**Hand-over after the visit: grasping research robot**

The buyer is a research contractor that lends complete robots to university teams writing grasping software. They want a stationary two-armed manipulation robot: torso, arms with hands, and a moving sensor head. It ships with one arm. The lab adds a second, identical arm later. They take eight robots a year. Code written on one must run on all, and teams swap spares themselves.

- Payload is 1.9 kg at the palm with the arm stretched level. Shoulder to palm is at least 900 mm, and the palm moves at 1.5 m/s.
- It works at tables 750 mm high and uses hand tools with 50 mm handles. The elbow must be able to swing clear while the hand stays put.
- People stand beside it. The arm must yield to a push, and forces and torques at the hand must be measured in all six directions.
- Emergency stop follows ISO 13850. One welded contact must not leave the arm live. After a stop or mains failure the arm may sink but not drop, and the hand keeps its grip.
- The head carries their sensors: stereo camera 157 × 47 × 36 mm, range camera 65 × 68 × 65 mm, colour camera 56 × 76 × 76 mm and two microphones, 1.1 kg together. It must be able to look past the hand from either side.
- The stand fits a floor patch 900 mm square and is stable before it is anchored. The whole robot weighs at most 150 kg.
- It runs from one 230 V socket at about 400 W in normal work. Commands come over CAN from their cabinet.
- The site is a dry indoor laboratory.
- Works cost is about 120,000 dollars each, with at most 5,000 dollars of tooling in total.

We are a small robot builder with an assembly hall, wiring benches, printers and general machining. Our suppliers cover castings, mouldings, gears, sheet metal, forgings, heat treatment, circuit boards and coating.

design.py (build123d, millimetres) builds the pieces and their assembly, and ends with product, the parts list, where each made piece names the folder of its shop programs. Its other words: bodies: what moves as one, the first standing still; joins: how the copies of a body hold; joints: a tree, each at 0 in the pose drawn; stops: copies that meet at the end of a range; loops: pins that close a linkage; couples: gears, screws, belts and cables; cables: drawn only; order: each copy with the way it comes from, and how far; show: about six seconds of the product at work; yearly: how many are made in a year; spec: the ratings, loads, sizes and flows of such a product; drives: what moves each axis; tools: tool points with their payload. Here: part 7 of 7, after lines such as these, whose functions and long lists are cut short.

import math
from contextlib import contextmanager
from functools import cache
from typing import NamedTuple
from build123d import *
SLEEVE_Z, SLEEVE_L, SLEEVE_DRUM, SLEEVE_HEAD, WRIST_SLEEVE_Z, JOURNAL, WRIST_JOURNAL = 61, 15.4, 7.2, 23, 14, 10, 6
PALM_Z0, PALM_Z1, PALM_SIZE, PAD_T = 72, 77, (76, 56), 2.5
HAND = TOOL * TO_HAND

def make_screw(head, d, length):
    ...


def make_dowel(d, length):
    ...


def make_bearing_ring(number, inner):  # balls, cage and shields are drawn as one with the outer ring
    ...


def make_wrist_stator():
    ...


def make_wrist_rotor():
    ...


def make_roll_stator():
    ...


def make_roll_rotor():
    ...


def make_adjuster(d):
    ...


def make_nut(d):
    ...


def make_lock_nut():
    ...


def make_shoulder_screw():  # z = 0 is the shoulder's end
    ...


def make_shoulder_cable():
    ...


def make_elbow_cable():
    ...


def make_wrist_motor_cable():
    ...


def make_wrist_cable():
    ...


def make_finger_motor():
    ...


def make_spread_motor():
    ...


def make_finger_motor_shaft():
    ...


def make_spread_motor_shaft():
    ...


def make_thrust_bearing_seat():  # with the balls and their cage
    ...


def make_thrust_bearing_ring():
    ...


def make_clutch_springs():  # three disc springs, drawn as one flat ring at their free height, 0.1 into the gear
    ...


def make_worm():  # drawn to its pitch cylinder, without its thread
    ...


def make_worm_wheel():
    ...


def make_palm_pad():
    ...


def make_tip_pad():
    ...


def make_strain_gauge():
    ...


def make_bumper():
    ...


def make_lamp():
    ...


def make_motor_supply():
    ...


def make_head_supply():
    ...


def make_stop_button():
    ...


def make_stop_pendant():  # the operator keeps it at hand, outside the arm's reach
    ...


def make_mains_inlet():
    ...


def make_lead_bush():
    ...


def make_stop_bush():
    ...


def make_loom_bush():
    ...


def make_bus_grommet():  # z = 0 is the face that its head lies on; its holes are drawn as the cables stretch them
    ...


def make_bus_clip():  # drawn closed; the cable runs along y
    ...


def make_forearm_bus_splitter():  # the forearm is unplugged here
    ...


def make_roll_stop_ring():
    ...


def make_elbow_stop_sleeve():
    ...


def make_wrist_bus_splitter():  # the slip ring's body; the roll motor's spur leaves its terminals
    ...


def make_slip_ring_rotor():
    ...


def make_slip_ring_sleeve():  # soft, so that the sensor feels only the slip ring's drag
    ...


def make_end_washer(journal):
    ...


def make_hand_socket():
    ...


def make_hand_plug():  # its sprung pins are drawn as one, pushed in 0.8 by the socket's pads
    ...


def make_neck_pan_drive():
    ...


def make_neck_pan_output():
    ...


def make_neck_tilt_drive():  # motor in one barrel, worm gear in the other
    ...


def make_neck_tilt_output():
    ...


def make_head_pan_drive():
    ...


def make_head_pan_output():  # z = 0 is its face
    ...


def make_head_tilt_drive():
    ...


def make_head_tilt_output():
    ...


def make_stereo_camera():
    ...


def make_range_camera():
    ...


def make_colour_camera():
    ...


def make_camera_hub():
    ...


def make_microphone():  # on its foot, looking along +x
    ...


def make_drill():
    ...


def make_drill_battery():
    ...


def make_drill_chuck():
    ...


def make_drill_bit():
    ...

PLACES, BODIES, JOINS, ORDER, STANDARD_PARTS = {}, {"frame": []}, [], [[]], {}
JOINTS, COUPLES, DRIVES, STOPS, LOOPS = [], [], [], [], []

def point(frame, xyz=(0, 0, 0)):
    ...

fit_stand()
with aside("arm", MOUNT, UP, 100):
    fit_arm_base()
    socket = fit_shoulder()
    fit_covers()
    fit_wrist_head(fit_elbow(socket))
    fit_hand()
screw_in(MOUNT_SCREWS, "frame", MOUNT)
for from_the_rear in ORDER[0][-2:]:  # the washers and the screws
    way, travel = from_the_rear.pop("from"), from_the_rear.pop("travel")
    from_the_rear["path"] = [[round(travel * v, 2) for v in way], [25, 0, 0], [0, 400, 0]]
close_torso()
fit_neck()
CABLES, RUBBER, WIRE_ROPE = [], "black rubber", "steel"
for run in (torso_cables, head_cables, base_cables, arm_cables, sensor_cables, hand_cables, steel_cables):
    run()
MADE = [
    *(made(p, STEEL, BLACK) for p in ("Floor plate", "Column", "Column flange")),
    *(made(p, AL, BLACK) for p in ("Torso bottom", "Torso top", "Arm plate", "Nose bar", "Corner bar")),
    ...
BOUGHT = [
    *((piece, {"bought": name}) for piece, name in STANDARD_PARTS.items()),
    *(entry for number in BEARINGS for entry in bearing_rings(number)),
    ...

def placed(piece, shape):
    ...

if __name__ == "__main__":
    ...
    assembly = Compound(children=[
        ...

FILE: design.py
        *placed("Forearm bus splitter", make_forearm_bus_splitter()),  # Forearm bus splitter
        *placed("Roll stop ring", make_roll_stop_ring()),  # Roll stop ring
        *placed("Shoulder cable", make_shoulder_cable()),  # Shoulder cable
        *placed("Bumper", make_bumper()),  # Bumper
        *placed("Nut M6", make_nut(6)),  # Nut M6
        *placed("Wrist stator", make_wrist_stator()),  # Wrist stator
        *placed("Wrist rotor", make_wrist_rotor()),  # Wrist rotor
        *placed("End washer M3", make_end_washer(WRIST_JOURNAL)),  # End washer M3
        *placed("Cable adjuster M6", make_adjuster(6)),  # Cable adjuster M6
        *placed("Lock nut", make_lock_nut()),  # Lock nut
        *placed("Wrist cable", make_wrist_cable()),  # Wrist cable
        *placed("Wrist motor cable", make_wrist_motor_cable()),  # Wrist motor cable
        *placed("Elbow stop sleeve", make_elbow_stop_sleeve()),  # Elbow stop sleeve
        *placed("Elbow cable", make_elbow_cable()),  # Elbow cable
        *placed("Wrist bus splitter", make_wrist_bus_splitter()),  # Wrist bus splitter
        *placed("Slip ring rotor", make_slip_ring_rotor()),  # Slip ring rotor
        *placed("Roll stator", make_roll_stator()),  # Roll stator
        *placed("Roll rotor", make_roll_rotor()),  # Roll rotor
        *placed("Lead bush", make_lead_bush()),  # Lead bush
        *placed("Bus grommet", make_bus_grommet()),  # Bus grommet
        *placed("Bus clip", make_bus_clip()),  # Bus clip
        *placed("Strain gauge", make_strain_gauge()),  # Strain gauge
        *placed("Slip ring sleeve", make_slip_ring_sleeve()),  # Slip ring sleeve
        *placed("Hand socket", make_hand_socket()),  # Hand socket
        *placed("Hand plug", make_hand_plug()),  # Hand plug
        *placed("Finger motor", make_finger_motor()),  # Finger motor
        *placed("Finger motor shaft", make_finger_motor_shaft()),  # Finger motor shaft
        *placed("Clutch springs", make_clutch_springs()),  # Clutch springs
        *placed("Thrust bearing seat", make_thrust_bearing_seat()),  # Thrust bearing seat
        *placed("Thrust bearing ring", make_thrust_bearing_ring()),  # Thrust bearing ring
        *placed("Worm", make_worm()),  # Worm
        *placed("Spread motor", make_spread_motor()),  # Spread motor
        *placed("Spread motor shaft", make_spread_motor_shaft()),  # Spread motor shaft
        *placed("Shoulder screw", make_shoulder_screw()),  # Shoulder screw
        *placed("Palm pad", make_palm_pad()),  # Palm pad
        *placed("Drill", make_drill()),  # Drill
        *placed("Drill battery", make_drill_battery()),  # Drill battery
        *placed("Drill chuck", make_drill_chuck()),  # Drill chuck
        *placed("Drill bit", make_drill_bit()),  # Drill bit
        *placed("Worm wheel", make_worm_wheel()),  # Worm wheel
        *placed("Tip pad", make_tip_pad()),  # Tip pad
        *placed("Loom bush", make_loom_bush()),  # Loom bush
        *placed("Lamp", make_lamp()),  # Lamp
        *placed("Stop bush", make_stop_bush()),  # Stop bush
        *placed("Stop button", make_stop_button()),  # Stop button
        *placed("Motor supply", make_motor_supply()),  # Motor supply
        *placed("Head supply", make_head_supply()),  # Head supply
        *placed("Mains inlet", make_mains_inlet()),  # Mains inlet
        *placed("Nut M4", make_nut(4)),  # Nut M4
        *placed("Stop pendant", make_stop_pendant()),  # Stop pendant
        *placed("Neck pan drive", make_neck_pan_drive()),  # Neck pan drive
        *placed("Neck pan output", make_neck_pan_output()),  # Neck pan output
        *placed("Neck tilt drive", make_neck_tilt_drive()),  # Neck tilt drive
        *placed("Neck tilt output", make_neck_tilt_output()),  # Neck tilt output
        *placed("Head pan drive", make_head_pan_drive()),  # Head pan drive
        *placed("Head pan output", make_head_pan_output()),  # Head pan output
        *placed("Head tilt drive", make_head_tilt_drive()),  # Head tilt drive
        *placed("Head tilt output", make_head_tilt_output()),  # Head tilt output
        *placed("Range camera", make_range_camera()),  # Range camera
        *placed("Stereo camera", make_stereo_camera()),  # Stereo camera
        *placed("Colour camera", make_colour_camera()),  # Colour camera
        *placed("Camera hub", make_camera_hub()),  # Camera hub
        *placed("Microphone", make_microphone()),  # Microphone
        *placed("Bearing 6702 inner", make_bearing_ring("6702", True)),  # Bearing 6702 inner
        *placed("Bearing 6702 outer", make_bearing_ring("6702", False)),  # Bearing 6702 outer
        *placed("Bearing 6705 inner", make_bearing_ring("6705", True)),  # Bearing 6705 inner
        *placed("Bearing 6705 outer", make_bearing_ring("6705", False)),  # Bearing 6705 outer
        *placed("Bearing 6711 inner", make_bearing_ring("6711", True)),  # Bearing 6711 inner
        *placed("Bearing 6711 outer", make_bearing_ring("6711", False)),  # Bearing 6711 outer
        *placed("Bearing 6800 inner", make_bearing_ring("6800", True)),  # Bearing 6800 inner
        *placed("Bearing 6800 outer", make_bearing_ring("6800", False)),  # Bearing 6800 outer
        *placed("Bearing 6802 inner", make_bearing_ring("6802", True)),  # Bearing 6802 inner
        *placed("Bearing 6802 outer", make_bearing_ring("6802", False)),  # Bearing 6802 outer
        *placed("Bearing 6806 inner", make_bearing_ring("6806", True)),  # Bearing 6806 inner
        *placed("Bearing 6806 outer", make_bearing_ring("6806", False)),  # Bearing 6806 outer
        *placed("Bearing 6808 inner", make_bearing_ring("6808", True)),  # Bearing 6808 inner
        *placed("Bearing 6808 outer", make_bearing_ring("6808", False)),  # Bearing 6808 outer
        *placed("Bearing 6816 inner", make_bearing_ring("6816", True)),  # Bearing 6816 inner
        *placed("Bearing 6816 outer", make_bearing_ring("6816", False)),  # Bearing 6816 outer
        *placed("Bearing 684 inner", make_bearing_ring("684", True)),  # Bearing 684 inner
        *placed("Bearing 684 outer", make_bearing_ring("684", False)),  # Bearing 684 outer
        *placed("Bearing 688 inner", make_bearing_ring("688", True)),  # Bearing 688 inner
        *placed("Bearing 688 outer", make_bearing_ring("688", False)),  # Bearing 688 outer
        *placed("Bearing 6901 inner", make_bearing_ring("6901", True)),  # Bearing 6901 inner
        *placed("Bearing 6901 outer", make_bearing_ring("6901", False)),  # Bearing 6901 outer
        *placed("Bearing 694 inner", make_bearing_ring("694", True)),  # Bearing 694 inner
        *placed("Bearing 694 outer", make_bearing_ring("694", False)),  # Bearing 694 outer
        *placed("Button screw M3x10", make_screw("button", 3, 10)),  # Button screw M3x10
        *placed("Button screw M3x6", make_screw("button", 3, 6)),  # Button screw M3x6
        *placed("Button screw M3x8", make_screw("button", 3, 8)),  # Button screw M3x8
        *placed("Button screw M4x10", make_screw("button", 4, 10)),  # Button screw M4x10
        *placed("Button screw M4x6", make_screw("button", 4, 6)),  # Button screw M4x6
        *placed("Button screw M4x8", make_screw("button", 4, 8)),  # Button screw M4x8
        *placed("Button screw M5x10", make_screw("button", 5, 10)),  # Button screw M5x10
        *placed("Button screw M5x12", make_screw("button", 5, 12)),  # Button screw M5x12
        *placed("Button screw M5x16", make_screw("button", 5, 16)),  # Button screw M5x16
        *placed("Cap screw M10x25", make_screw("cap", 10, 25)),  # Cap screw M10x25
        *placed("Cap screw M2x8", make_screw("cap", 2, 8)),  # Cap screw M2x8
        *placed("Cap screw M3x16", make_screw("cap", 3, 16)),  # Cap screw M3x16
        *placed("Cap screw M3x30", make_screw("cap", 3, 30)),  # Cap screw M3x30
        *placed("Cap screw M4x10", make_screw("cap", 4, 10)),  # Cap screw M4x10
        *placed("Cap screw M4x16", make_screw("cap", 4, 16)),  # Cap screw M4x16
        *placed("Cap screw M4x50", make_screw("cap", 4, 50)),  # Cap screw M4x50
        *placed("Cap screw M4x60", make_screw("cap", 4, 60)),  # Cap screw M4x60
        *placed("Cap screw M4x70", make_screw("cap", 4, 70)),  # Cap screw M4x70
        *placed("Cap screw M4x8", make_screw("cap", 4, 8)),  # Cap screw M4x8
        *placed("Cap screw M5x12", make_screw("cap", 5, 12)),  # Cap screw M5x12
        *placed("Cap screw M5x16", make_screw("cap", 5, 16)),  # Cap screw M5x16
        *placed("Cap screw M5x25", make_screw("cap", 5, 25)),  # Cap screw M5x25
        *placed("Cap screw M6x20", make_screw("cap", 6, 20)),  # Cap screw M6x20
        *placed("Cap screw M6x25", make_screw("cap", 6, 25)),  # Cap screw M6x25
        *placed("Cap screw M6x8", make_screw("cap", 6, 8)),  # Cap screw M6x8
        *placed("Cap screw M8x16", make_screw("cap", 8, 16)),  # Cap screw M8x16
        *placed("Dowel 2x6", make_dowel(2, 6)),  # Dowel 2x6
        *placed("Dowel 2x8", make_dowel(2, 8)),  # Dowel 2x8
        *placed("Dowel 3x10", make_dowel(3, 10)),  # Dowel 3x10
        *placed("Dowel 3x12", make_dowel(3, 12)),  # Dowel 3x12
        *placed("Dowel 3x18", make_dowel(3, 18)),  # Dowel 3x18
        *placed("Dowel 3x6", make_dowel(3, 6)),  # Dowel 3x6
        *placed("Dowel 3x8", make_dowel(3, 8)),  # Dowel 3x8
        *placed("Dowel 4x16", make_dowel(4, 16)),  # Dowel 4x16
        *placed("Dowel 4x24", make_dowel(4, 24)),  # Dowel 4x24
        *placed("Dowel 4x6", make_dowel(4, 6)),  # Dowel 4x6
        *placed("Dowel 5x24", make_dowel(5, 24)),  # Dowel 5x24
        *placed("Dowel 8x16", make_dowel(8, 16)),  # Dowel 8x16
        *placed("Dowel 8x20", make_dowel(8, 20)),  # Dowel 8x20
        *placed("Dowel 8x24", make_dowel(8, 24)),  # Dowel 8x24
        *placed("Dowel 8x80", make_dowel(8, 80)),  # Dowel 8x80
        *placed("Flat screw M3x10", make_screw("flat", 3, 10)),  # Flat screw M3x10
        *placed("Flat screw M3x6", make_screw("flat", 3, 6)),  # Flat screw M3x6
        *placed("Flat screw M3x8", make_screw("flat", 3, 8)),  # Flat screw M3x8
        *placed("Flat screw M4x12", make_screw("flat", 4, 12)),  # Flat screw M4x12
        *placed("Flat screw M4x16", make_screw("flat", 4, 16)),  # Flat screw M4x16
        *placed("Flat screw M4x20", make_screw("flat", 4, 20)),  # Flat screw M4x20
        *placed("Flat screw M4x8", make_screw("flat", 4, 8)),  # Flat screw M4x8
        *placed("Flat screw M5x14", make_screw("flat", 5, 14)),  # Flat screw M5x14
        *placed("Flat screw M5x16", make_screw("flat", 5, 16)),  # Flat screw M5x16
        *placed("Flat screw M5x20", make_screw("flat", 5, 20)),  # Flat screw M5x20
        *placed("Flat screw M5x25", make_screw("flat", 5, 25)),  # Flat screw M5x25
        *placed("Flat screw M6x16", make_screw("flat", 6, 16)),  # Flat screw M6x16
        *placed("Set screw M2x3", make_screw("set", 2, 3)),  # Set screw M2x3
        *placed("Set screw M2x4", make_screw("set", 2, 4)),  # Set screw M2x4
        *placed("Set screw M3x4", make_screw("set", 3, 4)),  # Set screw M3x4
    ])

product = {
    "name": "Research robot, one-arm build",
    "yearly": 8,
    "pieces": dict(MADE + BOUGHT),
    "bodies": BODIES,
    "joins": JOINS,
    "joints": JOINTS,
    "couples": COUPLES,
    "loops": LOOPS,
    "stops": STOPS,
    "drives": DRIVES,
    "tools": [{"on": "Palm-1", "at": point(HAND, (0, 0, PALM_Z1)), "payload_kg": 1.9}],
    "cables": CABLES,
    "order": ORDER[0],
    "show": [
        {"move": {"finger 1": -35, "finger 2": 0, "finger 3": 0, "spread": 0}, "seconds": 0.5},
        {"move": {"finger 1": 0, "shoulder pitch": 12, "arm roll": -30, "elbow": -20, "head tilt": -20}, "seconds": 1},
        {"move": {"base yaw": -25, "shoulder pitch": 45, "arm roll": -15, "elbow": -65, "wrist yaw": 40, "wrist pitch": 60, "wrist roll": -100, "neck pan": 25, "neck tilt": -14, "head pan": 30}, "seconds": 1.8},
        {"move": {"base yaw": 0, "shoulder pitch": 0, "arm roll": -12, "elbow": 0, "wrist yaw": 0, "wrist pitch": 0, "wrist roll": 0, "neck pan": 0, "neck tilt": 0, "head pan": 0, "head tilt": 0}, "seconds": 1.8},
        {"move": {"arm roll": 3}, "seconds": 1},
        {"move": {"arm roll": 0}, "seconds": 0.5},
    ],
    "spec": {"grams": 136000, "volts": 230, "watts": 400},
}
